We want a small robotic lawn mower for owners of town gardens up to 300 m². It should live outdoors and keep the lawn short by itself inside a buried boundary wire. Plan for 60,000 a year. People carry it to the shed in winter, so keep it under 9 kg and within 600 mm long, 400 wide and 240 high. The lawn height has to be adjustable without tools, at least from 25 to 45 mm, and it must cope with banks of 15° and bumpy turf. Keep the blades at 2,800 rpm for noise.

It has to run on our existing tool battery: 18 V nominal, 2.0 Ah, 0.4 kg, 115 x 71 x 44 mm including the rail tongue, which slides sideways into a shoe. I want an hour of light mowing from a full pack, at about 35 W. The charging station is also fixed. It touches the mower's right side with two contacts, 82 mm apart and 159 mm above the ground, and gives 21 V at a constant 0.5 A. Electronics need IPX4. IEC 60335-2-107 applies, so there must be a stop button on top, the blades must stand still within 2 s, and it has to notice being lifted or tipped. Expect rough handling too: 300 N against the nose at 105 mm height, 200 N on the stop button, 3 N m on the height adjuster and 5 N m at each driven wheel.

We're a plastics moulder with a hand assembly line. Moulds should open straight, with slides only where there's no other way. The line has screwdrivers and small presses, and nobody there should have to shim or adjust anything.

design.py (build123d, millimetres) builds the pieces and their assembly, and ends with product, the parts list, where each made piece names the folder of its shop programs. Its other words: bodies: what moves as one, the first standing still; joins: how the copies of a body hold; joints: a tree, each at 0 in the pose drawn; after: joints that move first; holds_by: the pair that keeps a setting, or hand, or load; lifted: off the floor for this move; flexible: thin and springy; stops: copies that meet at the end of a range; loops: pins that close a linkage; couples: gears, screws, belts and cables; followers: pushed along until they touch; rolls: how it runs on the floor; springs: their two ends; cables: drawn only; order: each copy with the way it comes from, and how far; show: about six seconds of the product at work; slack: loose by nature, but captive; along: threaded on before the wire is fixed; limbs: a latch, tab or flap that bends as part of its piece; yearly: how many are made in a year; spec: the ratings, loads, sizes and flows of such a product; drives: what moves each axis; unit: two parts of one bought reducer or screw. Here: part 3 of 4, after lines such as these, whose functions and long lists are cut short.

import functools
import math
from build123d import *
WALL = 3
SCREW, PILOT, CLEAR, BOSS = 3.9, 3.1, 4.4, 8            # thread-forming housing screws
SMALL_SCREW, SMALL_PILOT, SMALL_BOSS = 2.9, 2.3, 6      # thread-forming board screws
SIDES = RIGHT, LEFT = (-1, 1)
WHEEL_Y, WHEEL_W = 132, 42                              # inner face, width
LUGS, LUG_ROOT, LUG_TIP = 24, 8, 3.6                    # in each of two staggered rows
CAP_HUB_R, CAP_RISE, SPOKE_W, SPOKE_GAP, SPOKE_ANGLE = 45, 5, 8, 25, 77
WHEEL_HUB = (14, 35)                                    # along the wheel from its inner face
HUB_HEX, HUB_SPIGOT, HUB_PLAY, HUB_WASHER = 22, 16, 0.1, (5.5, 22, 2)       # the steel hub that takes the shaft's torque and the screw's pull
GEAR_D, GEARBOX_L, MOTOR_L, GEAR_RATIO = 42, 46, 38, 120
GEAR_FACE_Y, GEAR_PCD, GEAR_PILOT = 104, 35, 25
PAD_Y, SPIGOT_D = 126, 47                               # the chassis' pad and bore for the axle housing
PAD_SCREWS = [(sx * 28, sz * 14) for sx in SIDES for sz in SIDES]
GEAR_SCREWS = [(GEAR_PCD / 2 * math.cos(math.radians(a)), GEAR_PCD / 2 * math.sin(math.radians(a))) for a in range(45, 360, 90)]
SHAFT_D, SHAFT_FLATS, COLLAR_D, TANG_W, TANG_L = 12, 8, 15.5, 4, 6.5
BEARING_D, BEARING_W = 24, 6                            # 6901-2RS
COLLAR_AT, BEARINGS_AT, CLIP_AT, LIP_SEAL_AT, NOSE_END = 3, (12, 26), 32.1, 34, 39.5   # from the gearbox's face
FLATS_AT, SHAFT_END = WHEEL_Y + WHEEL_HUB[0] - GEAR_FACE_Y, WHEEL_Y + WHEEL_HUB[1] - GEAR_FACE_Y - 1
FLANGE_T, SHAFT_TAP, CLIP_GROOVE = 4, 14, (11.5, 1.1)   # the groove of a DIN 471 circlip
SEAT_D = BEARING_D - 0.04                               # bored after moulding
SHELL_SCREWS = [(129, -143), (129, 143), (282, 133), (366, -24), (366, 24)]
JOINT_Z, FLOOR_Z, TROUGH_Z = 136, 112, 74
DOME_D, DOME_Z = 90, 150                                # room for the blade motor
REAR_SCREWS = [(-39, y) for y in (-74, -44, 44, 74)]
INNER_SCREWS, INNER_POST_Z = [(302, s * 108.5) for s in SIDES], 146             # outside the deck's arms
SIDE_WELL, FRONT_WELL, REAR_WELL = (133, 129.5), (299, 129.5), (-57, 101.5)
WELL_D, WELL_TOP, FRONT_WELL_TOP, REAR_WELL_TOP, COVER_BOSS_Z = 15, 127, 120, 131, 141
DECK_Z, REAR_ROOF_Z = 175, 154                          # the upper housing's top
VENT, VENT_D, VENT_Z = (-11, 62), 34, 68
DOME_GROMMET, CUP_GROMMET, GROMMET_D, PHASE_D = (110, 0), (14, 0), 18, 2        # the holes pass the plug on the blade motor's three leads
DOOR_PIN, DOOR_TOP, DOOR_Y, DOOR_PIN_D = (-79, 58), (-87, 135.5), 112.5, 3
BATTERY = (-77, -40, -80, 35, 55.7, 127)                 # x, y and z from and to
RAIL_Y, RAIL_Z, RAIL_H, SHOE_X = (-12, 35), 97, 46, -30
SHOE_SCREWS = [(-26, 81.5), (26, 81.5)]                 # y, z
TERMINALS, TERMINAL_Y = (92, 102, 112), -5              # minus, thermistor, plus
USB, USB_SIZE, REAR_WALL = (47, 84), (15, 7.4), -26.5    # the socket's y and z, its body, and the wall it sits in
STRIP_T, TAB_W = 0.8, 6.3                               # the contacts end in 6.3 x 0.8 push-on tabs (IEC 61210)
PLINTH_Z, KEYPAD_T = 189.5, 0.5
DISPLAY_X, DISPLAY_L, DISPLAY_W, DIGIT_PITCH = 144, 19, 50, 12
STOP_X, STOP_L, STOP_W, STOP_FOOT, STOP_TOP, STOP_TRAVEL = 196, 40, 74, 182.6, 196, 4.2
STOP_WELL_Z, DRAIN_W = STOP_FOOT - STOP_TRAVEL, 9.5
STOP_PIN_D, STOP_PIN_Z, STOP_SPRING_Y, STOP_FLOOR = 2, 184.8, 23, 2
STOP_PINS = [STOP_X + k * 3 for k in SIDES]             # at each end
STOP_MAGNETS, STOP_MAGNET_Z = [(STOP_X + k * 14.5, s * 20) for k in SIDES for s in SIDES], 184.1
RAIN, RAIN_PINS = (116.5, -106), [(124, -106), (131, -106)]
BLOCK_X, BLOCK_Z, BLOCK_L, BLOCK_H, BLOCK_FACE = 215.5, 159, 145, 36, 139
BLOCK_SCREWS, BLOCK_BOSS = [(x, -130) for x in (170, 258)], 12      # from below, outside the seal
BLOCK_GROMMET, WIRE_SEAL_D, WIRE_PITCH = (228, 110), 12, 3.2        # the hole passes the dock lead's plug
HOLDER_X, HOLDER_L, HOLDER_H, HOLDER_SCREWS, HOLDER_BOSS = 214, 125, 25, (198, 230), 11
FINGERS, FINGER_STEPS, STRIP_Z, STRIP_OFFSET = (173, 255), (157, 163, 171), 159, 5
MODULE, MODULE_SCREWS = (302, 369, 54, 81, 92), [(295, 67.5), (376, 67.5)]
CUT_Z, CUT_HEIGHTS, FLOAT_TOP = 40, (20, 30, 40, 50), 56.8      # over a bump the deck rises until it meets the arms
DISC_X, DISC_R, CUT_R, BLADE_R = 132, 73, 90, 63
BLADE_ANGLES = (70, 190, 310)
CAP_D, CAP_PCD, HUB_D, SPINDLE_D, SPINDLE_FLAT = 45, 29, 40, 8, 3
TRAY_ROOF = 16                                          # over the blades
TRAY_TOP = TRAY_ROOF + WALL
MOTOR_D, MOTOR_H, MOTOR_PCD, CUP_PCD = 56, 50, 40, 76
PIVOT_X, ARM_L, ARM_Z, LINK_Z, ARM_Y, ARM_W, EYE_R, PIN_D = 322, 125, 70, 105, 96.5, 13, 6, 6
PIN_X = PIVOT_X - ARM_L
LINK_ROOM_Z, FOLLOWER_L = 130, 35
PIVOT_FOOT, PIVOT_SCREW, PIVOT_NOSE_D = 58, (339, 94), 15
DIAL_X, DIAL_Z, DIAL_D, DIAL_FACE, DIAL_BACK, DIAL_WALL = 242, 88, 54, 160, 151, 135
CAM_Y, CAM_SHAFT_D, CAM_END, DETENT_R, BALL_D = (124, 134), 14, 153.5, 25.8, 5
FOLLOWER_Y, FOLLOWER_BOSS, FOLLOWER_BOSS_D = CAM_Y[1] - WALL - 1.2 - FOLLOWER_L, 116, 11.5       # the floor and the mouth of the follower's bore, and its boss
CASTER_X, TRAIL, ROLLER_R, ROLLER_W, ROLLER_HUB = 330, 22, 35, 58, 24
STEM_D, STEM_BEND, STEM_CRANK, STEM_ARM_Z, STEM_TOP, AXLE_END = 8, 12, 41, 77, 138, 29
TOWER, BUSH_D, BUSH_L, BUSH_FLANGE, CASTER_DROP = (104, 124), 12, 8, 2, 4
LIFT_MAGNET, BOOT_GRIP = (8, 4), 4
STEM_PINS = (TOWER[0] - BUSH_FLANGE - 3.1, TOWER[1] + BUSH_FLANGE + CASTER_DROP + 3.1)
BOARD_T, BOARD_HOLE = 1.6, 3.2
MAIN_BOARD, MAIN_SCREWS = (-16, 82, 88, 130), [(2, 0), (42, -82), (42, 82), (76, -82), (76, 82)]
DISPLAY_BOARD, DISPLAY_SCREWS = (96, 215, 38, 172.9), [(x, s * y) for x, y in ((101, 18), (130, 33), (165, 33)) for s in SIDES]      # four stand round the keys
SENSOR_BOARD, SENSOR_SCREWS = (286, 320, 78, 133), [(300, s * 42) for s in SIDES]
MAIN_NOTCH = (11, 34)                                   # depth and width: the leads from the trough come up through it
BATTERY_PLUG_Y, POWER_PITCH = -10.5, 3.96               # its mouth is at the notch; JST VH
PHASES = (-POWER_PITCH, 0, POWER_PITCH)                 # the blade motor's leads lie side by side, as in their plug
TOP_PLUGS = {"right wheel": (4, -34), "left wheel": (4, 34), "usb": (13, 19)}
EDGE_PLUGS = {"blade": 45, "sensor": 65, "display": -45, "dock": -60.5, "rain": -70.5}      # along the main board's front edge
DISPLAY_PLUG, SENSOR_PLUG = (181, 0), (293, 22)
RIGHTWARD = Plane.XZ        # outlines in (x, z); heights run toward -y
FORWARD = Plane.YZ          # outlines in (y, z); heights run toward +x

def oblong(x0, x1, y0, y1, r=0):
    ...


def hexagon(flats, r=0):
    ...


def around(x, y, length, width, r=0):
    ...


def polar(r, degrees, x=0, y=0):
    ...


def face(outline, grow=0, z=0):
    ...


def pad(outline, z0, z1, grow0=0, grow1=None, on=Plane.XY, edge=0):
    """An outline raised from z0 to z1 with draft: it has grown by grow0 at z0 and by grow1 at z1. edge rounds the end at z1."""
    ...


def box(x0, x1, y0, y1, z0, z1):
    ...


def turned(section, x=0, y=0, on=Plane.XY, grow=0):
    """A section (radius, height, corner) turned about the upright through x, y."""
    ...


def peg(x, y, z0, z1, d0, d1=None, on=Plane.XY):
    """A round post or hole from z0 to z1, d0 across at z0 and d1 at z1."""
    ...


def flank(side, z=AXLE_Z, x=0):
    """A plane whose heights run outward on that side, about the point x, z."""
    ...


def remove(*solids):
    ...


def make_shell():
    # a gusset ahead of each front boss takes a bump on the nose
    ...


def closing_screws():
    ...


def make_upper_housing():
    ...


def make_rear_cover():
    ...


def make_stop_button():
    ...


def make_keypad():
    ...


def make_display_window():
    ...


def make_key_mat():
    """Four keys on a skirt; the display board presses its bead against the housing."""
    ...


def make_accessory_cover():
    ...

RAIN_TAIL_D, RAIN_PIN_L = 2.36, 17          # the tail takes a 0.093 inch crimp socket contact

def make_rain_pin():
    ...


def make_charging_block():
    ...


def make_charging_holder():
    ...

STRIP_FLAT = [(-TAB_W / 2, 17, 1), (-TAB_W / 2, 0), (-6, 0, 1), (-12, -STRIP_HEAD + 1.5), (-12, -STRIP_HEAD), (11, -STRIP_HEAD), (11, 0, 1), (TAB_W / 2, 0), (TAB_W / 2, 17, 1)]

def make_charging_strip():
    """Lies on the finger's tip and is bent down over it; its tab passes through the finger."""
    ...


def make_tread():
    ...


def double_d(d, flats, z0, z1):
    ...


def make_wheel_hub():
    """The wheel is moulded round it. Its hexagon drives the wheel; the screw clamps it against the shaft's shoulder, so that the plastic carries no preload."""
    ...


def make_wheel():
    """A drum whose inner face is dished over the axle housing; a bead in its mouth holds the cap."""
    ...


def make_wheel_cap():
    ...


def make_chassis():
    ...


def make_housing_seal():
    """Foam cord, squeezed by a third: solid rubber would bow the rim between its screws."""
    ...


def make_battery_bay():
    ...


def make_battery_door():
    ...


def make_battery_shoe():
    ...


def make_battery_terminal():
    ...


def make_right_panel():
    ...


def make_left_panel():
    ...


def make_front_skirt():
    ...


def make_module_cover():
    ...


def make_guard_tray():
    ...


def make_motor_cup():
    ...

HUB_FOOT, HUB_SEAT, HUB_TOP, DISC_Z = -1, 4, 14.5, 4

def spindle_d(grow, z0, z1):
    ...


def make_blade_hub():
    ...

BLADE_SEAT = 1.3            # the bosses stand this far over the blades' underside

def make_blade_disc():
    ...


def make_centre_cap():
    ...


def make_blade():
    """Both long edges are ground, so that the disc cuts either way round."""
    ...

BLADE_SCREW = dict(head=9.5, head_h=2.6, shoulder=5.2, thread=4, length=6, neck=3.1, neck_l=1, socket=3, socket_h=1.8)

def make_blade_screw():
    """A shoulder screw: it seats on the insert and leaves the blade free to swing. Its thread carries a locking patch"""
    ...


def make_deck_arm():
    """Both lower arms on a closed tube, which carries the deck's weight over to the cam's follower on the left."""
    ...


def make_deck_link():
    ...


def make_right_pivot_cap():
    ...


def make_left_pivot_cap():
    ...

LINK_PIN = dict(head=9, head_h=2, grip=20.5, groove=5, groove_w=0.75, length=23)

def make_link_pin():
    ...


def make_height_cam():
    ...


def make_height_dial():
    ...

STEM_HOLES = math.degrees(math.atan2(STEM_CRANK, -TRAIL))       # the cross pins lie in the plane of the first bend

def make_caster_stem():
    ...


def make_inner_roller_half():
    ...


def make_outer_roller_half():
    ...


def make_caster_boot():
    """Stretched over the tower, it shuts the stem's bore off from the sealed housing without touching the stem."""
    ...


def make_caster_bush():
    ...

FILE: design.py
# ================================================================ Wheel drive (z runs outward from the gearbox's face)
def make_axle_housing():
    flange, r, seat = PAD_Y - GEAR_FACE_Y, SPIGOT_D / 2, SEAT_D / 2
    first, second = BEARINGS_AT
    with BuildPart() as housing:
        add(pad(around(0, 0, 2 * PAD_SCREWS[-1][0] + 11, 2 * PAD_SCREWS[-1][1] + 11, 5.5), flange, flange + FLANGE_T, 0, -0.07))
        add([peg(0, 0, flange, flange + FLANGE_T, 55, 54.8), turned([(0, 0), (r - 0.7, 0), (r - 0.25, 1), (r - 0.03, flange), (0, flange)]), peg(0, 0, 0, NOSE_END, 29.2, 28.4)])
        remove(turned([(14.6, 3), (20.8, 3), (21.1, flange + FLANGE_T + 1), (14.33, flange + FLANGE_T + 1)]))
        remove(turned([(0, -1), (GEAR_PILOT / 2 + 0.09, -1), (GEAR_PILOT / 2 + 0.04, 2.5), (seat + 0.3, 2.5), (seat + 0.18, first - 0.5), (seat, first), (seat, first + BEARING_W), (10.7, first + BEARING_W), (10.55, second),
                       (seat, second), (seat, NOSE_END - 0.5), (seat + 0.5, NOSE_END), (0, NOSE_END)]))
        remove(*(peg(x, y, -1, 4, 3.4) for x, y in GEAR_SCREWS), *(peg(x, y, flange - 1, flange + FLANGE_T + 1, CLEAR) for x, y in PAD_SCREWS))
    return housing.part


def make_wheel_shaft():
    groove, width = CLIP_GROOVE
    with BuildPart() as shaft:
        with BuildSketch(Plane.XZ):
            Polygon((0, COLLAR_AT), (COLLAR_D / 2 - 0.5, COLLAR_AT), (COLLAR_D / 2, COLLAR_AT + 0.5), (COLLAR_D / 2, BEARINGS_AT[0]), (SHAFT_D / 2, BEARINGS_AT[0]), (SHAFT_D / 2, CLIP_AT), (groove / 2, CLIP_AT),
                    (groove / 2, CLIP_AT + width), (SHAFT_D / 2, CLIP_AT + width), (SHAFT_D / 2, SHAFT_END - 0.8), (SHAFT_D / 2 - 0.8, SHAFT_END), (0, SHAFT_END), align=None)
        revolve(axis=Axis.Z)
        with Locations((0, 0, COLLAR_AT)):      # slot for the gearbox's tang
            Box(20, TANG_W + 0.1, 2 * TANG_L, mode=Mode.SUBTRACT)
        with Locations(*((0, s * (SHAFT_FLATS / 2 + 2), FLATS_AT) for s in SIDES)):
            Box(20, 4, SHAFT_END - FLATS_AT, align=(Align.CENTER, Align.CENTER, Align.MIN), mode=Mode.SUBTRACT)
        remove(turned([(0, SHAFT_END), (2.5, SHAFT_END), (2.5, SHAFT_END - SHAFT_TAP), (2.1, SHAFT_END - SHAFT_TAP), (2.1, SHAFT_END - SHAFT_TAP - 2), (0, SHAFT_END - SHAFT_TAP - 3.25)]))
    return shaft.part


# ================================================================ Boards, bare
def board_outline(sizes, notch=None):
    x0, x1, half, _ = sizes
    corners = oblong(x0, x1, -half, half, 3)
    if notch:
        depth, width = notch
        corners += [(x0, width / 2, 2), (x0 + depth, width / 2, 3), (x0 + depth, -width / 2, 3), (x0, -width / 2, 2)]
    return corners


def board(sizes, screws, notch=None):
    with BuildPart() as plate:
        with BuildSketch():
            add(face(board_outline(sizes, notch)))
            with Locations(*screws):
                Circle(BOARD_HOLE / 2, mode=Mode.SUBTRACT)
        extrude(amount=BOARD_T)
    return plate.part


def make_main_board():
    return board(MAIN_BOARD, MAIN_SCREWS, MAIN_NOTCH)


def make_display_board():
    return board(DISPLAY_BOARD, DISPLAY_SCREWS)


def make_sensor_board():
    return board(SENSOR_BOARD, SENSOR_SCREWS)


# ================================================================ Springs and bought parts
STOP_SPRING = dict(wire=0.6, outer=7, active_coils=6, free_length=19, fitted_length=STOP_TOP - 2 - STOP_WELL_Z)
DETENT_SPRING = dict(wire=0.6, outer=4.8, active_coils=8, free_length=13.5, fitted_length=DIAL_BACK - 1.5 - BALL_D / 2 - DIAL_WALL - WALL + 1.1)


def ring(inner, outer, z0, z1):
    return turned(oblong(inner / 2, outer / 2, z0, z1))


def spring(sizes):
    with BuildPart() as coil:
        add(ring(sizes["outer"] - 2 * sizes["wire"], sizes["outer"], 0, sizes["fitted_length"]))
    return coil.part


def make_stop_spring():
    return spring(STOP_SPRING)


def make_detent_spring():
    return spring(DETENT_SPRING)


def pan_screw(d, length, head, high, point=0):
    tip = [(0.1 * d, -length), (d / 2, point - length)] if point else [(0.39 * d, -length), (d / 2, 0.12 * d - length)]
    screw = turned([(0, -length), *tip, (d / 2, 0), (head / 2, 0), (head / 2, 0.55 * high), (0.33 * head, high), (0, high)])
    return screw.cut(*(box(-a, a, -b, b, 0.4 * high, high + 1) for a, b in ((0.27 * head, 0.06 * head), (0.06 * head, 0.27 * head)))).solid()


def tapping_screw(d, length):
    return pan_screw(d, length, 1.9 * d, 0.83 * d, 0.8 * d)


def cap_screw(d, length, head, key):
    screw = turned([(0, -length), (0.38 * d, -length), (d / 2, 0.12 * d - length), (d / 2, 0), (head / 2, 0), (head / 2, 0.9 * d), (head / 2 - 0.1 * d, d), (0, d)])
    return screw.cut(pad(hexagon(key), 0.45 * d, d + 1)).solid()


def dowel(d, length):
    return turned([(0, 0), (0.4 * d, 0), (d / 2, 0.1 * d), (d / 2, length - 0.1 * d), (0.4 * d, length), (0, length)])


def spring_pin(d, length):
    """ISO 8752: a slit tube that springs against its hole."""
    return turned([(0.3 * d, 0), (0.44 * d, 0), (d / 2 + 0.04, 0.2 * d), (d / 2 + 0.04, length - 0.2 * d), (0.44 * d, length), (0.3 * d, length)]).cut(box(0, d, -0.15, 0.15, 0, length)).solid()


def e_clip(groove, outside, thick):
    return ring(groove, outside, 0, thick).cut(pad([(0, -0.4 * groove), (outside, -0.62 * groove), (outside, 0.62 * groove), (0, 0.4 * groove)], -1, 2)).solid()


def make_circlip():
    """DIN 471, 12 x 1."""
    lugs = pad(oblong(5, 8.9, -3.4, 3.4, 1.2), 0, 1)
    return peg(0, 0, 0, 1, 15).fuse(lugs).cut(peg(0, 0, 0, 1, CLIP_GROOVE[0]), box(0, 10, -0.3, 0.3, 0, 1), *(peg(7.3, s * 1.8, 0, 1, 1.7) for s in SIDES)).solid()


def make_bearing_outer():
    """The outer ring with its two seals."""
    return turned([(7.95, 0.3), (10.5, 0.3), (10.5, 0), (BEARING_D / 2, 0), (BEARING_D / 2, BEARING_W), (10.5, BEARING_W), (10.5, BEARING_W - 0.3), (7.95, BEARING_W - 0.3)])


def o_ring(inner, cord):
    return Solid.make_torus((inner + cord) / 2, cord / 2)


def grommet_blank(hole):
    """It is slit, goes round the finished lead, and is squeezed shut by the wall. The slit is left out and the bores are drawn as the cables widen them"""
    r = hole / 2
    return turned([(0, -2.5), (r - 0.3, -2.5), (r + 1.1, -0.5), (r + 1.1, 0), (r + 0.45, 0), (r + 0.45, WALL), (r + 2, WALL), (r + 2, WALL + 1.5), (0, WALL + 1.5)])


def make_grommet():
    return grommet_blank(GROMMET_D).cut(*(peg(0, y, -3, WALL + 2, PHASE_D + 0.05) for y in PHASES)).solid()


def make_wire_seal():
    return grommet_blank(WIRE_SEAL_D).cut(*(peg(s * WIRE_PITCH / 2, 0, -3, WALL + 2, 2.05) for s in SIDES)).solid()


def make_vent_plug():
    return turned([(0, -2), (3.7, -2), (4.35, 0), (3.95, 0), (3.95, WALL), (6, WALL), (6, WALL + 2.5, 1), (0, WALL + 2.5)])


def make_usb_socket():
    """USB type A: a mouth of 12.5 x 5.1 with its tongue."""
    body = pad(around(0, 0, *USB_SIZE, 1), 0, 14).fuse(pad(around(0, 0, USB_SIZE[0] + 3, USB_SIZE[1] + 3, 2), -1.5, 0))
    barbs = [pad([(s * 7, 3.5), (s * (USB_SIZE[0] / 2 + 0.45), 3.5), (s * 7, 8)], -2, 2, on=RIGHTWARD) for s in SIDES]
    return body.fuse(*barbs).cut(box(-6.25, 6.25, -2.55, 2.55, -2, 8).cut(box(-5.55, 5.55, 0.1, 1.9, -1, 8))).solid()


def make_lip_seal():
    return turned([(SHAFT_D / 2, 0), (SHAFT_D / 2 + 1.2, 0), (SHAFT_D / 2 + 2, 3.8), (BEARING_D / 2 - 1.5, 3.8), (BEARING_D / 2 - 1.5, 0), (BEARING_D / 2 + 0.15, 0), (BEARING_D / 2 + 0.15, 5), (SHAFT_D / 2 + 1, 5), (SHAFT_D / 2, 1.5)])


def make_gearbox_case():
    case = turned([(5.1, 2), (GEAR_PILOT / 2, 2), (GEAR_PILOT / 2, 0), (GEAR_D / 2, 0), (GEAR_D / 2, -GEARBOX_L), (4.2, -GEARBOX_L), (4.2, 4 - GEARBOX_L), (17, 4 - GEARBOX_L), (17, -10), (5.1, -10)])
    return case.cut(*(peg(x, y, -7, 0, 3) for x, y in GEAR_SCREWS)).solid()


def make_gearbox_carrier():
    carrier = turned([(0, COLLAR_AT - 0.3), (5, COLLAR_AT - 0.3), (5, -10.2), (16, -10.2), (16, 4.2 - GEARBOX_L), (4.2, 4.2 - GEARBOX_L), (4.2, 11 - GEARBOX_L), (0, 11 - GEARBOX_L)])
    return carrier.fuse(double_d(10, TANG_W, 0, COLLAR_AT + TANG_L - 0.5)).solid()


def make_wheel_stator():
    front, back = -GEARBOX_L, -GEARBOX_L - MOTOR_L
    return turned([(4.05, front), (GEAR_D / 2, front), (GEAR_D / 2, back, 2), (0, back), (0, back + 2), (2.55, back + 2), (2.55, back + 6), (12.5, back + 6), (12.5, front - 4), (4.05, front - 4)])


def make_wheel_rotor():
    front, back = -GEARBOX_L, -GEARBOX_L - MOTOR_L
    return turned([(0, front + 10), (4, front + 10), (4, front - 4.2), (12, front - 4.2), (12, back + 6.2), (2.5, back + 6.2), (2.5, back + 2.2), (0, back + 2.2)])


def make_blade_stator():
    case = turned([(5.05, -2), (11, -2), (11, 0), (MOTOR_D / 2, 0), (MOTOR_D / 2, MOTOR_H, 3), (0, MOTOR_H), (0, MOTOR_H - 2), (4.05, MOTOR_H - 2), (4.05, MOTOR_H - 9), (15.5, MOTOR_H - 9), (15.5, 10), (5.05, 10)])
    return case.cut(*(peg(*polar(MOTOR_PCD / 2, a), 0, 9, 4) for a in (0, 120, 240))).solid()

def make_blade_rotor():
    """z = 0 at the blades; the hub is drawn against the shaft's shoulder."""
    rotor = turned([(0, HUB_TOP), (5, HUB_TOP), (5, TRAY_TOP + 10.2), (15, TRAY_TOP + 10.2), (15, TRAY_TOP + MOTOR_H - 9.2), (4, TRAY_TOP + MOTOR_H - 9.2), (4, TRAY_TOP + MOTOR_H - 2.2), (0, TRAY_TOP + MOTOR_H - 2.2)])
    return rotor.fuse(spindle_d(0, HUB_SEAT + 0.3, HUB_TOP)).cut(peg(0, 0, HUB_SEAT, HUB_SEAT + 10.4, 4)).solid()


def make_battery():
    """A 20 V slide-on tool pack: its tongue runs in the shoe's rails, and the terminals enter its slots."""
    x0, x1, y0, y1, z0, z1 = BATTERY
    face_x = SHOE_X - WALL - 0.3
    pack = pad(oblong(y0, y1, z0, z1, 9), x1, x0, on=FORWARD, edge=5)
    tongue = [box(x1, SHOE_X - 6.7, *RAIL_Y, RAIL_Z - RAIL_H / 2 + 3.4, RAIL_Z + RAIL_H / 2 - 3.4), box(SHOE_X - 6.7, face_x, *RAIL_Y, RAIL_Z - RAIL_H / 2, RAIL_Z + RAIL_H / 2)]
    slots = [box(SHOE_X - 9.3, face_x, RAIL_Y[0], TERMINAL_Y + 7, z - STRIP_T / 2, z + STRIP_T / 2) for z in TERMINALS]
    latch = pad([(face_x - 1, 20), (face_x, 20), (face_x + 1, 26), (face_x + 1, 29), (face_x - 1, 29)], RAIL_Z - 5, RAIL_Z + 11)
    return pack.fuse(*tongue, latch).cut(*slots, box(SHOE_X - 6.5, face_x, *RAIL_Y, SHOE_SCREWS[0][1] - 4.2, SHOE_SCREWS[0][1] + 4.2)).solid()


DISPLAY_H = 12


def make_display_digits():
    bars = [bar for k in range(4) for y in [(k - 1.5) * DIGIT_PITCH] for bar in
            (*(around(x, y, 1.5, 5.6) for x in (-7, 0, 7)), *(around(x, y + s * 3.8, 5.6, 1.5) for x in (-3.5, 3.5) for s in SIDES))]
    return pad(around(0, 0, DISPLAY_L - 2, DISPLAY_W - 3), DISPLAY_H - 3, DISPLAY_H - 2).fuse(*(pad(b, DISPLAY_H - 2, DISPLAY_H) for b in bars)).solid()


def make_display_case():
    return pad(around(0, 0, DISPLAY_L, DISPLAY_W), 0, DISPLAY_H).cut(make_display_digits()).solid()


def make_push_on_cap():
    return turned([(STEM_D / 2 - 0.045, 0), (8.5, 0), (8.5, 2), (6, AXLE_END - ROLLER_HUB + 0.8, 1.5), (0, AXLE_END - ROLLER_HUB + 0.8), (0, AXLE_END - ROLLER_HUB), (STEM_D / 2 - 0.045, AXLE_END - ROLLER_HUB)])


# ================================================================ Assembly
FLIP = Rot(180, 0, 0)
DECK = Pos(0, 0, CUT_Z)
SPINDLE = Pos(DISC_X, 0, CUT_Z)
CASTER = Pos(CASTER_X, 0, 0)
ROLLER = {s: flank(s, ROLLER_R, CASTER_X - TRAIL).location for s in SIDES}
DIAL = flank(LEFT, DIAL_Z, DIAL_X).location
DRIVE = {s: flank(s).location * Pos(0, 0, GEAR_FACE_Y) for s in SIDES}
WHEEL = {s: flank(s).location * Pos(0, 0, WHEEL_Y) for s in SIDES}
TREAD_TURN = {RIGHT: 0, LEFT: 180 / LUGS}
BLADES = [SPINDLE * Rot(0, 0, a) * Pos(BLADE_R, 0, 0) for a in BLADE_ANGLES]
DISPLAY_TOP, BALL_Y = DISPLAY_BOARD[3] + BOARD_T, DIAL_WALL + WALL + DETENT_SPRING["fitted_length"] + BALL_D / 2 - 1.1
DETENT_Z = DIAL_Z - DETENT_R


def upward(x, y, z):
    """The place of a screw that is driven from below."""
    return Pos(x, y, z) * FLIP


def along_y(side, x, y, z):
    """A place whose z points outward on that side, y from the middle."""
    return flank(side, z, x).location * Pos(0, 0, y)


if __name__ == "__main__":
    screw, long_screw, board_screw = tapping_screw(SCREW, 13), tapping_screw(SCREW, 22), tapping_screw(SMALL_SCREW, 9.5)
    m3, m4, m5, m4_pan = cap_screw(3, 8, 5.5, 2.5), cap_screw(4, 10, 7, 3), cap_screw(5, 12, 8.5, 4), pan_screw(4, 10, 8, 3.1)
    tread, wheel, wheel_cap, axle_housing, wheel_shaft = make_tread(), make_wheel(), make_wheel_cap(), make_axle_housing(), make_wheel_shaft()
    inner_ring, outer_ring, shaft_clip, lip_seal = ring(SHAFT_D, 15.8, 0, BEARING_W), make_bearing_outer(), make_circlip(), make_lip_seal()
    gearbox_case, gearbox_carrier, wheel_stator, wheel_rotor = make_gearbox_case(), make_gearbox_carrier(), make_wheel_stator(), make_wheel_rotor()
    blade, blade_screw, link, link_pin, pin_clip = make_blade(), make_blade_screw(), make_deck_link(), make_link_pin(), e_clip(5, 11, 0.7)
    bush, magnet, grommet, terminal, strip = make_caster_bush(), peg(0, 0, 0, 3, 6), make_grommet(), make_battery_terminal(), make_charging_strip()
    stop_spring, rain_pin, pivot_pin, door_pin, stem_washer = make_stop_spring(), make_rain_pin(), dowel(PIN_D, 20), dowel(3, 12), ring(8.4, 16, 0, 1.6)
    wheel_washer, flange_ring, insert, stem_pin = ring(*HUB_WASHER[:2], 0, HUB_WASHER[2]), o_ring(SPIGOT_D, 2), ring(4, 5, -6, 0), spring_pin(3, 12)
    sealing_washer, wheel_hub, button_pin = ring(4.3, 9, 0, 0.8), make_wheel_hub(), dowel(STOP_PIN_D, 10)

    assembly = Compound(children=[
        Pos() * make_chassis(),  # Chassis-1
        Pos() * make_housing_seal(),  # Housing seal-1
        Pos() * make_upper_housing(),  # Upper housing-1
        Pos() * make_shell(),  # Shell-1
        Pos() * make_rear_cover(),  # Rear cover-1
        Pos() * make_battery_bay(),  # Battery bay-1
        Pos() * make_battery_door(),  # Battery door-1
        *[along_y(s, DOOR_PIN[0], DOOR_Y - 9, DOOR_PIN[1]) * door_pin for s in SIDES],  # Door pin
        Pos() * make_battery_shoe(),  # Battery shoe-1
        *[Pos(SHOE_X, TERMINAL_Y, z - STRIP_T / 2) * terminal for z in TERMINALS],  # Battery terminal
        *[Pos(SHOE_X - WALL, y, z) * Rot(0, -90, 0) * screw for y, z in SHOE_SCREWS],  # Shoe screw
        Pos() * make_battery(),  # Battery-1
        Pos() * make_right_panel(),  # Right panel-1
        Pos() * make_left_panel(),  # Left panel-1
        Pos() * make_front_skirt(),  # Front skirt-1
        Pos() * make_module_cover(),  # Module cover-1
        FORWARD.location * Pos(*USB, REAR_WALL - 0.2) * make_usb_socket(),  # USB socket-1
        Pos(*VENT, TROUGH_Z) * make_vent_plug(),  # Vent-1
        *[upward(x, y, JOINT_Z - 3) * screw for x, y in REAR_SCREWS],  # Housing screw
        *[upward(x, y, INNER_POST_Z - WALL) * sealing_washer for x, y in INNER_SCREWS],  # Sealing washer
        *[upward(x, y, INNER_POST_Z - WALL - 0.8) * screw for x, y in INNER_SCREWS],  # Housing screw
        *[upward(x, y, WELL_TOP - WALL) * long_screw for x, y in closing_screws()[len(REAR_SCREWS):]],  # Long screw
        *[upward(REAR_WELL[0], s * REAR_WELL[1], REAR_WELL_TOP - WALL) * long_screw for s in SIDES],  # Long screw
        *[upward(FRONT_WELL[0], s * FRONT_WELL[1], FRONT_WELL_TOP - WALL) * screw for s in SIDES],  # Panel screw
        *[upward(x, y, JOINT_Z) * screw for x, y in SHELL_SCREWS],  # Shell screw
        *[upward(x, y, FLOOR_Z - WALL) * screw for x, y in MODULE_SCREWS],  # Module screw

        Pos(0, 0, MAIN_BOARD[3]) * make_main_board(),  # Main board-1
        Pos(0, 0, SENSOR_BOARD[3]) * make_sensor_board(),  # Sensor board-1
        Pos(0, 0, DISPLAY_BOARD[3]) * make_display_board(),  # Display board-1
        *[Pos(x, y, MAIN_BOARD[3] + BOARD_T) * board_screw for x, y in MAIN_SCREWS],  # Board screw
        *[Pos(x, y, SENSOR_BOARD[3] + BOARD_T) * board_screw for x, y in SENSOR_SCREWS],  # Board screw
        *[upward(x, y, DISPLAY_BOARD[3]) * board_screw for x, y in DISPLAY_SCREWS],  # Board screw
        Pos(DISPLAY_X, 0, DISPLAY_TOP) * make_display_case(),  # LED display-1
        Pos(DISPLAY_X, 0, DISPLAY_TOP) * make_display_digits(),  # LED digits-1
        Pos(DISPLAY_X, 0, PLINTH_Z - KEYPAD_T - 1) * make_display_window(),  # Display window-1
        Pos(0, 0, PLINTH_Z - KEYPAD_T) * make_keypad(),  # Keypad-1
        Pos() * make_key_mat(),  # Key mat-1
        Pos() * make_stop_button(),  # Stop button-1
        *[Pos(STOP_X, s * STOP_SPRING_Y, STOP_WELL_Z) * stop_spring for s in SIDES],  # Stop spring
        *[along_y(s, x, STOP_W / 2 - 2.5, STOP_PIN_Z) * button_pin for s in SIDES for x in STOP_PINS],  # Button pin
        *[Pos(x, y, STOP_MAGNET_Z) * magnet for x, y in STOP_MAGNETS],  # Stop magnet
        *[Pos(x, y, DECK_Z - 1.8) * rain_pin for x, y in RAIN_PINS],  # Rain pin
        Pos() * make_accessory_cover(),  # Accessory cover-1

        Pos() * make_charging_block(),  # Charging block-1
        Pos() * make_charging_holder(),  # Charging holder-1
        *[Pos(x + STRIP_OFFSET, -FINGER_STEPS[1], STRIP_Z) * strip for x in FINGERS],  # Charging strip
        *[along_y(LEFT, x, WALL + HOLDER_BOSS - BLOCK_FACE, BLOCK_Z) * screw for x in HOLDER_SCREWS],  # Holder screw
        *[upward(x, y, JOINT_Z) * screw for x, y in BLOCK_SCREWS],  # Block screw
        along_y(RIGHT, BLOCK_GROMMET[0], BLOCK_GROMMET[1] - WALL, BLOCK_Z) * make_wire_seal(),  # Wire seal-1
        Pos(*DOME_GROMMET, DOME_Z) * grommet,  # Grommet-1
        SPINDLE * Pos(*CUP_GROMMET, TRAY_TOP + MOTOR_H + 7 - WALL) * grommet,  # Grommet-2

        *[DRIVE[s] * axle_housing for s in SIDES],  # Axle housing
        *[DRIVE[s] * Pos(0, 0, PAD_Y - GEAR_FACE_Y - 1.3) * flange_ring for s in SIDES],  # Flange O-ring
        *[DRIVE[s] * Pos(x, y, PAD_Y - GEAR_FACE_Y + FLANGE_T) * screw for s in SIDES for x, y in PAD_SCREWS],  # Axle screw
        *[DRIVE[s] * gearbox_case for s in SIDES],  # Gearbox case
        *[DRIVE[s] * gearbox_carrier for s in SIDES],  # Gearbox carrier
        *[DRIVE[s] * wheel_stator for s in SIDES],  # Wheel motor stator
        *[DRIVE[s] * wheel_rotor for s in SIDES],  # Wheel motor rotor
        *[DRIVE[s] * Pos(x, y, 3) * m3 for s in SIDES for x, y in GEAR_SCREWS],  # Gearbox screw, thread lock
        *[DRIVE[s] * wheel_shaft for s in SIDES],  # Wheel shaft
        *[DRIVE[s] * Pos(0, 0, z) * inner_ring for s in SIDES for z in BEARINGS_AT],  # Bearing inner ring
        *[DRIVE[s] * Pos(0, 0, z) * outer_ring for s in SIDES for z in BEARINGS_AT],  # Bearing outer ring
        *[DRIVE[s] * Pos(0, 0, CLIP_AT + 0.02) * shaft_clip for s in SIDES],  # Shaft clip
        *[DRIVE[s] * Pos(0, 0, LIP_SEAL_AT) * lip_seal for s in SIDES],  # Lip seal
        *[WHEEL[s] * wheel_hub for s in SIDES],  # Wheel hub
        *[WHEEL[s] * wheel for s in SIDES],  # Wheel
        *[WHEEL[s] * Rot(0, 0, TREAD_TURN[s]) * tread for s in SIDES],  # Tread
        *[WHEEL[s] * Rot(0, 0, SPOKE_ANGLE) * wheel_cap for s in SIDES],  # Wheel cap
        *[WHEEL[s] * Pos(0, 0, WHEEL_HUB[1]) * wheel_washer for s in SIDES],  # Wheel washer
        *[WHEEL[s] * Pos(0, 0, WHEEL_HUB[1] + HUB_WASHER[2]) * m5 for s in SIDES],  # Wheel screw, thread lock

        DECK * make_guard_tray(),  # Guard tray-1
        SPINDLE * Pos(0, 0, TRAY_TOP) * make_blade_stator(),  # Blade motor stator-1
        SPINDLE * make_blade_rotor(),  # Blade motor rotor-1
        SPINDLE * Pos(0, 0, TRAY_TOP) * make_motor_cup(),  # Motor cup-1
        SPINDLE * Pos(0, 0, TRAY_TOP + 1) * o_ring(MOTOR_D, 2),  # Cup O-ring-1
        *[SPINDLE * upward(*polar(MOTOR_PCD / 2, a), TRAY_ROOF) * m4_pan for a in (0, 120, 240)],  # Motor screw, thread lock
        *[SPINDLE * upward(*polar(CUP_PCD / 2, a), TRAY_ROOF) * screw for a in (0, 120, 240)],  # Cup screw
        SPINDLE * make_blade_hub(),  # Blade hub-1
        SPINDLE * upward(0, 0, HUB_SEAT) * ring(4.3, 12, 0, 1),  # Spindle washer-1
        SPINDLE * upward(0, 0, HUB_SEAT - 1) * m4,  # Spindle screw, thread lock-1
        SPINDLE * make_blade_disc(),  # Blade disc-1
        SPINDLE * Pos(0, 0, HUB_FOOT - WALL - 1) * make_centre_cap(),  # Centre cap-1
        *[SPINDLE * upward(*polar(CAP_PCD / 2, a), HUB_FOOT - WALL - 1) * m4_pan for a in BLADE_ANGLES],  # Disc screw, thread lock
        *[place * upward(0, 0, BLADE_SEAT) * insert for place in BLADES],  # Blade insert
        *[place * blade for place in BLADES],  # Blade
        *[place * blade_screw for place in BLADES],  # Blade screw, thread lock

        Pos() * make_deck_arm(),  # Deck arm-1
        *[along_y(LEFT, PIVOT_X, s * ARM_Y, LINK_Z) * link for s in SIDES],  # Deck link
        *[along_y(s, PIN_X, ARM_Y + 10.2, z) * link_pin for z in (ARM_Z, LINK_Z) for s in SIDES],  # Link pin
        *[along_y(s, PIN_X, ARM_Y + 10.2 - LINK_PIN["grip"] - 0.72, z) * pin_clip for z in (ARM_Z, LINK_Z) for s in SIDES],  # Pin clip
        *[along_y(s, PIVOT_X, ARM_Y - 10, z) * pivot_pin for z in (ARM_Z, LINK_Z) for s in SIDES],  # Pivot pin
        Pos() * make_right_pivot_cap(),  # Right pivot cap-1
        Pos() * make_left_pivot_cap(),  # Left pivot cap-1
        *[upward(PIVOT_SCREW[0], s * PIVOT_SCREW[1], PIVOT_FOOT - WALL) * screw for s in SIDES],  # Pivot screw
        along_y(LEFT, DIAL_X, FOLLOWER_Y, ARM_Z) * dowel(PIN_D, FOLLOWER_L),  # Follower pin-1
        DIAL * make_height_cam(),  # Height cam-1
        DIAL * make_height_dial(),  # Height dial-1
        DIAL * upward(0, 0, CAM_END - WALL) * screw,  # Dial screw-1
        along_y(LEFT, DIAL_X, DIAL_WALL + WALL, DETENT_Z) * make_detent_spring(),  # Detent spring-1
        Pos(DIAL_X, BALL_Y, DETENT_Z) * Solid.make_sphere(BALL_D / 2),  # Detent ball-1

        CASTER * Pos(0, 0, TOWER[0] - BUSH_FLANGE) * bush,  # Caster bush-1
        CASTER * upward(0, 0, TOWER[1] + BUSH_FLANGE) * bush,  # Caster bush-2
        CASTER * make_caster_stem(),  # Caster stem-1
        *[CASTER * Pos(0, 0, z) * stem_washer for z in (STEM_PINS[0] + 1.5, TOWER[1] + BUSH_FLANGE)],  # Stem washer
        *[CASTER * Rot(0, 0, STEM_HOLES) * Pos(-6, 0, z) * Rot(0, 90, 0) * stem_pin for z in STEM_PINS],  # Stem pin
        CASTER * Pos(0, 0, STEM_TOP) * peg(0, 0, 0, LIFT_MAGNET[1], LIFT_MAGNET[0]),  # Lift magnet-1
        CASTER * make_caster_boot(),  # Caster boot-1
        ROLLER[LEFT] * make_inner_roller_half(),  # Inner roller half-1
        ROLLER[RIGHT] * make_outer_roller_half(),  # Outer roller half-1
        ROLLER[LEFT] * Pos(0, 0, ROLLER_HUB + 0.2) * ring(STEM_D - 0.09, 15, 0, 1.3),  # Push-on washer-1
        ROLLER[RIGHT] * Pos(0, 0, ROLLER_HUB + 0.2) * make_push_on_cap(),  # Push-on cap-1
    ])


# ================================================================ Product
BLACK, GREY, ORANGE, RED = "#28282a plastic", "#38383b plastic", "#e2641a plastic", "#d61a28 plastic"
WHEEL_MOTOR = "planetary gearbox 120:1 with tang shaft, brushless motor 18 V 15 W and Hall encoder, 42 mm"
BLADE_MOTOR = "brushless motor 18 V 50 W 2800 rpm with two sealed ball bearings, 56 mm"
DISPLAY = "4-digit 7-segment LED display, green"
UP, DOWN, AHEAD, BEHIND = [0, 0, 1], [0, 0, -1], [1, 0, 0], [-1, 0, 0]
HAND = {RIGHT: "right", LEFT: "left"}
NUMBER = {RIGHT: 1, LEFT: 2}


def made(name, material, finish, **more):
    return {name: {"folder": name.split(",")[0].lower().replace(" ", "_"), "material": material, "finish": finish, **more}}


def copies(name, first, last=None):
    return [f"{name}-{k}" for k in (range(first, last + 1) if last else range(1, first + 1))]


def of_side(name, side, each=1):
    return copies(name, (NUMBER[side] - 1) * each + 1, NUMBER[side] * each)


def tapped(d, pitch, places, z0, z1):
    return [{"male": False, "d": d, "pitch": pitch, "from": [x, y, z0], "to": [x, y, z1]} for x, y in places]


def put(names, way=None, travel=40, **more):
    step = {"put": [names] if isinstance(names, str) else names, **more}
    return {**step, "from": way, "travel": travel} if way else step


def arm_angle(cut):
    """The arms' swing at that cutting height."""
    return round(math.degrees(math.asin((cut - CUT_Z) / ARM_L)), 2)


def drive_steps(s):
    n, out, into = NUMBER[s], [0, s, 0], [0, -s, 0]
    inner, outer = of_side("Bearing inner ring", s, 2), of_side("Bearing outer ring", s, 2)
    # The first bearing is pressed by its inner ring onto the shaft, which stands on its collar, and then by its outer ring into the housing.
    # The second is pressed by both rings at once, while a stepped anvil backs the collar and the housing: no force goes through the balls.
    return [{"group": f"{HAND[s]} shaft", "steps": [put(f"Wheel shaft-{n}"), put([inner[0], outer[0]], out, 60)]},
            {"group": f"{HAND[s]} drive", "steps": [
        put(f"Axle housing-{n}"), put(f"@{HAND[s]} shaft", into, 70), put([inner[1], outer[1]], out), put(f"Shaft clip-{n}", out), put(f"Lip seal-{n}", out),
        put([f"{name}-{n}" for name in ("Gearbox case", "Gearbox carrier", "Wheel motor stator", "Wheel motor rotor")], into), put(of_side("Gearbox screw, thread lock", s, 4), out, 50), put(f"Flange O-ring-{n}", into, 120)]},
        put(f"@{HAND[s]} drive", out, 130), put(of_side("Axle screw", s, 4), out)]


def wheel_steps(s):
    n, out = NUMBER[s], [0, s, 0]
    return [{"group": f"{HAND[s]} wheel", "steps": [put(f"Wheel hub-{n}"), put(f"Wheel-{n}", out), put(f"Tread-{n}", out, 50)]},      # wheel and tread are moulded on, not slid on
            put(f"@{HAND[s]} wheel", out, 60), put(f"Wheel washer-{n}", out), put(f"Wheel screw, thread lock-{n}", out), put(f"Wheel cap-{n}", out)]


def cable(d, colour, *points):
    """Each point is a place, or a place and a direction, on the frame unless a body is named first."""
    through = [list(p) if isinstance(p[0], str) else ["frame", *map(list, p)] if len(p) == 2 else ["frame", list(p)] for p in points]
    return {"d": d, "finish": f"{colour} rubber", "through": through}


def top_plug(name, along=0):
    x, y = TOP_PLUGS[name]
    return (x, y + along, MAIN_TOP + 1), DOWN


def edge_plug(name, along=0, depth=3, height=2.5):
    return (MAIN_BOARD[1] - depth, EDGE_PLUGS[name] + along, MAIN_TOP + height), AHEAD


MAIN_TOP, CUP_TOP, TAB_Y = MAIN_BOARD[3] + BOARD_T, CUT_Z + TRAY_TOP + MOTOR_H + 7, STRIP_FLAT[0][1] - FINGER_STEPS[1]
TO_RIGHT, TO_LEFT = [0, RIGHT, 0], [0, LEFT, 0]
REAR_TAB, FRONT_TAB = (x + STRIP_OFFSET for x in FINGERS)

# Supply rails
#   18 V, 9.3 A at the peak: the pack, by its terminals, 1 mm2 wires, a 10 A plug (JST VH) and a 10 A fuse on the main board; feeds the three motor bridges (6 + 2 x 1.5 A) and, by the power switch, the 5 V converter.
#   5 V, 1 A: TPS5430 on the main board, switched on by the power key or the dock and held on by the controller; Hall encoders, display board, buzzer, USB stick.
#   3.3 V, 0.4 A: AMS1117 on the main board; controller, radio, tilt sensor, sensor board. The display board has an MCP1700 of its own, 0.1 A.
#   Dock, 21 V at a constant 0.5 A: the two strips, by a fuse, a diode that keeps them dead off the dock, and a switch that ends the charge by the pack's voltage and thermistor.
# Motors, each on a DRV8316 three-phase bridge (8 A) of the main board; none has a holding brake. The controller reads each bridge's own current,
# holds it to the motor's peak, and finds obstacles and a jammed disc by it.
#   Wheels, 1.5 A peak: an 8-core lead each, with three phases and the Hall encoder's five wires; braked by shorting their windings.
#   Blade, 0.05 N m/A, 1 ohm, 6 A peak: three fine-stranded silicone leads of 0.75 mm2 with a 10 A plug (JST VH), through the dome and the motor cup, slack for the deck's travel; speed from back-EMF;
#   braked by a 1.3 ohm resistor, which draws 6 A at most and stops the disc in under 2 s.
# Sensors and stop
#   Stop button: its four magnets work four Hall sensors on the display board, a diagonal pair for each of two channels. By the display lead (supply pair and 6 cores) either
#   channel, through gates, shorts the wheels' windings, turns the blade's bridge off and switches its brake in; the controller keeps it so until it is started again.
#   Boundary coils and lift switch: sensor board, supply pair and 3 cores. Rain pins: two wires with a plug of their own. Tilt: on the main board. USB socket: 4-core lead.
# The display, dock and rain leads lie in loops, so that the top can be lifted 200 while they are plugged.
# The cores of a lead are drawn as one cable; plugs, socket contacts and push-on sleeves are left off
CABLES = [
    *(cable(2.2, colour, ((SHOE_X + 14, TERMINAL_Y, z), AHEAD), ((x, (TERMINAL_Y + y) / 2, z + 8), UP), ((-19, y, MAIN_TOP - 3), UP), ((-10, y, MAIN_TOP + 4.5), AHEAD), ((3, y, MAIN_TOP + 4.5), AHEAD))
      for z, colour, x, k in zip(TERMINALS, ("black", "yellow", "red"), (-6, -7.5, -9), (1, 0, -1)) for y in [BATTERY_PLUG_Y + k * POWER_PITCH]),
    *(cable(3, "black", ((-9, s * (GEAR_FACE_Y - GEARBOX_L - MOTOR_L), 112), [0, -s, 0]), ((-10, y, 123), UP), ((-10, y, MAIN_TOP + 3), UP), ((-3, s * 22, MAIN_TOP + 16), [0.3, s, 0]),
            ((4, s * 34, MAIN_TOP + 3), DOWN), top_plug(f"{HAND[s]} wheel")) for s, y in zip(SIDES, (-1, 10))),
    cable(2.5, "grey", ((REAR_WALL + 13.8, *USB), AHEAD), ((-2, 36, 80.5), TO_RIGHT), ((-2, 24, 80.5), TO_RIGHT), (-7, 13, 92), ((-13.5, 6.5, 118), UP), ((-13.5, 6.5, MAIN_TOP + 2), UP), ((0, 12.5, MAIN_TOP + 16), [1, 0.45, 0]),
          ((13, 19, MAIN_TOP + 4), DOWN), top_plug("usb")),
    *(cable(PHASE_D, "black", edge_plug("blade", -y, 8, 4.5), ((92, EDGE_PLUGS["blade"] - y, MAIN_TOP + 4.5), AHEAD), ((107, 44 - y, 152), [0, -0.3, 1]), ((110, 17, 169 - 0.6 * y), TO_RIGHT),
            ((DOME_GROMMET[0], y, DOME_Z + 4.5), DOWN), ((DOME_GROMMET[0], y, DOME_Z - 2.5), DOWN), ((118, y + 16, 132), [0.75, 0.65, 0]), ("deck", [138, y + 16, CUP_TOP + 16], [0.75, -0.65, 0]),
            *(("deck", [DISC_X + CUP_GROMMET[0], y, z], DOWN) for z in (CUP_TOP + 1.5, CUP_TOP - 7))) for y in PHASES),
    *(cable(d, colour, edge_plug("display", k), ((90, k - 45, MAIN_TOP + 2.5), AHEAD), ((132, k - 54, 131), AHEAD), ((240, k - 45, 131), AHEAD), ((265 - k, -22, 138), TO_LEFT), ((240, -k, 146), BEHIND),
            ((205, k, 153 + k / 2), BEHIND), ((DISPLAY_PLUG[0], k, 167), UP), ((DISPLAY_PLUG[0], k, DISPLAY_BOARD[3] - 1), UP)) for d, colour, k in ((1.2, "red", -7), (1.2, "black", -5), (2.2, "grey", 1))),
    *(cable(d, colour, edge_plug("sensor", k), ((92, k + 65, MAIN_TOP + 2.5), AHEAD), (140, k + 68, 131), (225, k + 50, 131), (262, k + 28, 138), ((282, k + 22, 151), AHEAD),
            ((SENSOR_PLUG[0], SENSOR_PLUG[1] + k, 140), DOWN), ((SENSOR_PLUG[0], SENSOR_PLUG[1] + k, SENSOR_BOARD[3] + BOARD_T + 1), DOWN)) for d, colour, k in ((2.2, "grey", -2), (1.2, "black", 2), (1.2, "red", 4))),
    *(cable(2, colour, edge_plug("dock", k), ((92, EDGE_PLUGS["dock"] + k, MAIN_TOP + 2.5), AHEAD), ((132, k - 66, 132), AHEAD), ((262, k - 66, 132), AHEAD), ((277 + k, -72, 145), UP), ((258, k - 82, 157), BEHIND),
            ((BLOCK_GROMMET[0] - k, -103, BLOCK_Z), TO_RIGHT), ((BLOCK_GROMMET[0] - k, -111, BLOCK_Z), TO_RIGHT), *between, ((tab, -137, STRIP_Z + 0.5), TO_RIGHT), ((tab, TAB_Y, STRIP_Z + 0.5), TO_RIGHT))
      for colour, k, tab, between in (("black", WIRE_PITCH / 2, REAR_TAB, [((218, -118.5, BLOCK_Z), BEHIND), ((192, -120, BLOCK_Z), BEHIND)]), ("red", -WIRE_PITCH / 2, FRONT_TAB, [((243, -121, BLOCK_Z + 8), AHEAD)]))),
    *(cable(1.2, "blue", edge_plug("rain", k), ((90, EDGE_PLUGS["rain"] + k, MAIN_TOP + 2.5), AHEAD), ((195, k - 72, 139), AHEAD), ((208 + k, -79, 143), TO_RIGHT), ((195, -86 - k, 146), BEHIND), ((145, -86 - k, 143), BEHIND),
            ((x, y, 150), UP), ((x, y, DECK_Z - 1.8 - RAIN_PIN_L), UP)) for (x, y), k in zip(RAIN_PINS, (-1, 1))),
]

product = {
    "name": "Robot lawn mower",
    "yearly": 60000,
    "pieces": {
        **made("Chassis", "PP-GF30", BLACK), **made("Upper housing", "ASA", BLACK), **made("Shell", "ASA", ORANGE),
        **made("Rear cover", "ASA", BLACK), **made("Battery bay", "PP-GF30", BLACK), **made("Battery door", "PP", BLACK), **made("Battery shoe", "PA6-GF30 V0", BLACK),
        **made("Battery terminal", "brass C260", "nickel"), **made("Right panel", "PP-GF30", BLACK), **made("Left panel", "PP-GF30", BLACK), **made("Front skirt", "PP-GF30", BLACK),
        **made("Module cover", "ASA", BLACK), **made("Main board", "FR4", "green"), **made("Sensor board", "FR4", "green"), **made("Display board", "FR4", "green"),
        **made("Display window", "PC", "clear"), **made("Keypad", "PET", GREY), **made("Key mat", "silicone", "light grey rubber"), **made("Stop button", "ASA", RED),
        **made("Stop spring", "stainless steel 304", "stainless steel"), **made("Rain pin", "stainless steel 304", "stainless steel"), **made("Accessory cover", "ASA", BLACK),
        **made("Charging block", "ASA", BLACK), **made("Charging holder", "ASA", RED), **made("Charging strip", "brass C260", "nickel"),
        **made("Axle housing", "PA6-GF30", BLACK), **made("Wheel shaft", "stainless steel 303", "stainless steel", threads=tapped(5, 0.8, [(0, 0)], SHAFT_END, SHAFT_END - SHAFT_TAP)),
        **made("Wheel hub", "sintered steel", "zinc steel"), **made("Wheel", "PP", BLACK), **made("Tread", "TPE", "#1e1e20 plastic"), **made("Wheel cap", "PP", GREY),
        **made("Guard tray", "PP-GF30", BLACK), **made("Motor cup", "PA6-GF30", BLACK), **made("Blade hub", "aluminium A380", "aluminium"), **made("Blade disc", "PA6-GF30", BLACK),
        **made("Centre cap", "stainless steel 304", "stainless steel"), **made("Blade", "stainless steel 420", "stainless steel"),
        **made("Blade screw, thread lock", "stainless steel 304", "stainless steel", threads=[{"male": True, "d": 4, "pitch": 0.7, "from": [0, 0, BLADE_SEAT + BLADE_SCREW["neck_l"]], "to": [0, 0, BLADE_SEAT + BLADE_SCREW["length"]]}]),
        **made("Deck arm", "PA6-GF30", BLACK), **made("Deck link", "PA6-GF30", BLACK), **made("Link pin", "stainless steel 304", "stainless steel"),
        **made("Right pivot cap", "PA6-GF30", BLACK), **made("Left pivot cap", "PA6-GF30", BLACK), **made("Height cam", "acetal (POM)", BLACK), **made("Height dial", "ASA", BLACK),
        **made("Detent spring", "stainless steel 304", "stainless steel"), **made("Caster bush", "acetal (POM)", BLACK), **made("Caster stem", "stainless steel 304", "stainless steel"),
        **made("Caster boot", "silicone", "light grey rubber"), **made("Inner roller half", "PP", BLACK), **made("Outer roller half", "PP", BLACK),
        **{name: {"bought": "TAPPING 3.9x13"} for name in ("Housing screw", "Shoe screw", "Panel screw", "Shell screw", "Module screw", "Holder screw", "Block screw", "Axle screw", "Cup screw", "Pivot screw", "Dial screw")},
        "Long screw": {"bought": "TAPPING 3.9x22"}, "Board screw": {"bought": "TAPPING 2.9x9.5"},
        "Gearbox screw, thread lock": {"bought": "ISO4762 M3x8"},       # with a sealing coat under the head
        "Wheel screw, thread lock": {"bought": "ISO4762 M5x12"}, "Wheel washer": {"bought": "penny washer 5.5 x 22 x 2", "material": "stainless steel 304", "finish": "stainless steel", "grams": 5.6},
        "Spindle screw, thread lock": {"bought": "ISO4762 M4x10"}, "Spindle washer": {"bought": "large washer ISO 7093 M4", "material": "stainless steel 304", "finish": "stainless steel", "grams": 0.8},
        "Motor screw, thread lock": {"bought": "ISO7045 M4x10"}, "Disc screw, thread lock": {"bought": "ISO7045 M4x10"}, "Blade insert": {"bought": "INSERT M4x6"},
        # the knurls of these pins bite into the plastic; they are drawn plain
        **{name: {"bought": kind, "material": "stainless steel 303", "finish": "stainless steel", "grams": grams}
           for name, kind, grams in (("Button pin", "knurled pin 2 x 10", 0.25), ("Door pin", "knurled pin 3 x 12", 0.65), ("Pivot pin", "pin 6 x 20, knurled at one end", 4.4), ("Follower pin", "half-length knurled pin 6 x 35", 7.7))},
        "Stem pin": {"bought": "slotted spring pin ISO 8752 3 x 12", "material": "stainless spring steel 301", "finish": "stainless steel", "grams": 0.4},
        "Stem washer": {"bought": "ISO7089 M8"}, "Pin clip": {"bought": "DIN6799 5"}, "Detent ball": {"bought": "BALL 5"},
        "Shaft clip": {"bought": "circlip DIN 471 12 x 1", "material": "spring steel", "finish": "blackened steel", "grams": 0.5, "flexible": True},
        **{f"Bearing {part} ring": {"bought": "sealed ball bearing 6901-2RS, 12 x 24 x 6", "material": "bearing steel 100Cr6", "finish": "steel", "grams": grams} for part, grams in (("inner", 4), ("outer", 7))},
        "Flange O-ring": {"bought": "ORING 47x2"}, "Cup O-ring": {"bought": "ORING 56x2"}, "Stop magnet": {"bought": "MAGNET 6x3"}, "Lift magnet": {"bought": "MAGNET 8x4"},
        "Housing seal": {"bought": "closed-cell silicone foam cord 3.6 x 3.6, joined to a ring", "material": "foam", "finish": "white rubber", "grams": 6},
        "Lip seal": {"bought": "radial shaft seal 12 x 24 x 5", "material": "rubber NBR", "finish": "black rubber", "grams": 3},
        "Sealing washer": {"bought": "NYLON M4"},
        **{name: {"bought": kind, "material": "rubber EPDM", "finish": "black rubber", "grams": grams}
           for name, kind, grams in (("Grommet", "slit gripping grommet for three 2 mm wires, 18 mm hole", 2.3), ("Wire seal", "slit grommet for two 2 mm wires, 12 mm hole", 1.1))},
        "USB socket": {"bought": "sealed USB-A panel socket, snap-in, with lead", "material": "PA6", "finish": "black plastic", "grams": 4},
        "Vent": {"bought": "snap-in membrane vent 8 mm with seal", "material": "PA6", "finish": "white plastic", "grams": 0.5},
        "Push-on washer": {"bought": "push-on lock washer 8 mm", "material": "stainless spring steel 301", "finish": "stainless steel", "grams": 0.5},
        "Push-on cap": {"bought": "capped push-on lock washer 8 mm", "material": "stainless spring steel 301", "finish": "blackened steel", "grams": 1.5},
        "Battery": {"bought": "lithium-ion battery pack 20 V max (18 V) 2.0 Ah 36 Wh with protection board and thermistor", "finish": BLACK, "material": "ABS", "grams": 400},
        "LED display": {"bought": DISPLAY, "finish": "black plastic", "material": "ABS", "grams": 8}, "LED digits": {"bought": DISPLAY, "finish": "#58e05a plastic", "material": "acrylic", "grams": 1},
        "Gearbox case": {"bought": WHEEL_MOTOR, "finish": "zinc steel", "material": "steel C45", "grams": 220, "threads": tapped(3, 0.5, GEAR_SCREWS, 0, -7)},
        "Gearbox carrier": {"bought": WHEEL_MOTOR, "finish": "steel", "material": "steel C45", "grams": 150},
        "Wheel motor stator": {"bought": WHEEL_MOTOR, "finish": "blackened steel", "material": "electrical steel M400-50A", "grams": 230},
        "Wheel motor rotor": {"bought": WHEEL_MOTOR, "finish": "steel", "material": "steel C45", "grams": 90},

        "Blade motor stator": {"bought": BLADE_MOTOR, "finish": "aluminium", "material": "electrical steel M400-50A", "grams": 430, "threads": tapped(4, 0.7, [polar(MOTOR_PCD / 2, a) for a in (0, 120, 240)], 0, 9)},
        "Blade motor rotor": {"bought": BLADE_MOTOR, "finish": "steel", "material": "steel C45", "grams": 160, "threads": tapped(4, 0.7, [(0, 0)], HUB_SEAT + 0.3, HUB_SEAT + 10.4)},
    },
    "bodies": {
        "frame": ["Chassis-1"],
        **{f"{HAND[s]} wheel": [f"{name}-{NUMBER[s]}" for name in ("Wheel", "Wheel hub", "Tread", "Wheel cap", "Wheel washer", "Wheel screw, thread lock", "Wheel shaft", "Shaft clip", "Gearbox carrier")] + of_side("Bearing inner ring", s, 2) for s in SIDES},
        **{f"{HAND[s]} rotor": of_side("Wheel motor rotor", s) for s in SIDES},
        "arm": ["Deck arm-1", "Follower pin-1"],
        **{f"{HAND[s]} link": of_side("Deck link", s) for s in SIDES},
        "deck": ["Guard tray-1", "Blade motor stator-1", "Motor cup-1", "Cup O-ring-1", "Grommet-2", *copies("Motor screw, thread lock", 3), *copies("Cup screw", 3), *copies("Link pin", 4), *copies("Pin clip", 4)],
        "disc": ["Blade disc-1", "Blade motor rotor-1", "Blade hub-1", "Spindle washer-1", "Spindle screw, thread lock-1", "Centre cap-1", *copies("Disc screw, thread lock", 3), *copies("Blade insert", 3), *copies("Blade screw, thread lock", 3)],
        **{f"blade {k}": [f"Blade-{k}"] for k in (1, 2, 3)},
        "dial": ["Height dial-1", "Height cam-1", "Dial screw-1"],
        "ball": ["Detent ball-1"],
        "caster": ["Caster stem-1", "Stem washer-1", *copies("Stem pin", 2), "Lift magnet-1", "Push-on washer-1", "Push-on cap-1"],
        "roller": ["Inner roller half-1", "Outer roller half-1"],
        "stop button": ["Stop button-1", *copies("Stop magnet", 4)],
        "door": ["Battery door-1", *copies("Door pin", 2)],
    },
    "joins": [
        *([f"Tread-{n}", f"Wheel-{n}", "overmould"] for n in (1, 2)), *([f"Wheel cap-{n}", f"Wheel-{n}", "snap"] for n in (1, 2)), *([f"Wheel-{n}", f"Wheel hub-{n}", "overmould"] for n in (1, 2)),
        *([ring_copy, f"Axle housing-{NUMBER[s]}", "press"] for s in SIDES for ring_copy in of_side("Bearing outer ring", s, 2) + of_side("Lip seal", s)),
        *([ring_copy, f"Wheel shaft-{NUMBER[s]}", "press"] for s in SIDES for ring_copy in of_side("Bearing inner ring", s, 2)),
        *([f"Shaft clip-{n}", f"Wheel shaft-{n}", "snap"] for n in (1, 2)), *([f"Pin clip-{n}", f"Link pin-{n}", "snap"] for n in (1, 2, 3, 4)),
        ["Battery-1", "Battery shoe-1", "snap"],
        *([name, "Chassis-1", "press"] for name in copies("Battery terminal", 3)),      # the shoe traps them, and a bead of silicone seals their slots
        *([name, "Chassis-1", "press"] for name in (*copies("Caster bush", 2), "Caster boot-1")), ["Vent-1", "Chassis-1", "snap"], ["USB socket-1", "Chassis-1", "snap"],
        *([name, "Upper housing-1", "press"] for name in (*copies("Button pin", 4), "Accessory cover-1")), *([name, "Upper housing-1", "glue"] for name in copies("Rain pin", 2)),
        ["Wire seal-1", "Upper housing-1", "snap"], ["Grommet-1", "Chassis-1", "snap"], ["Grommet-2", "Motor cup-1", "snap"],
        ["Keypad-1", "Upper housing-1", "glue"], ["Display window-1", "Upper housing-1", "glue"], ["LED display-1", "Display board-1", "solder"],
        *([name, "Charging holder-1", "glue"] for name in copies("Charging strip", 2)), *([name, "Stop button-1", "glue"] for name in copies("Stop magnet", 4)),
        *([name, "Battery door-1", "press"] for name in copies("Door pin", 2)),
        *([name, "Blade disc-1", "press"] for name in copies("Blade insert", 3)),       # knurled, and set with heat
        *([name, "Caster stem-1", "press"] for name in ("Push-on washer-1", "Push-on cap-1")),      # they hold by sprung teeth, which are not drawn
        *([name, "Caster stem-1", "press"] for name in copies("Stem pin", 2)), ["Lift magnet-1", "Caster stem-1", "glue"],
        *([f"Pivot pin-{NUMBER[s] + k}", f"{HAND[s].title()} pivot cap-1", "press"] for s in SIDES for k in (0, 2)),
        ["Follower pin-1", "Deck arm-1", "press"], ["Inner roller half-1", "Outer roller half-1", "weld"],
    ],
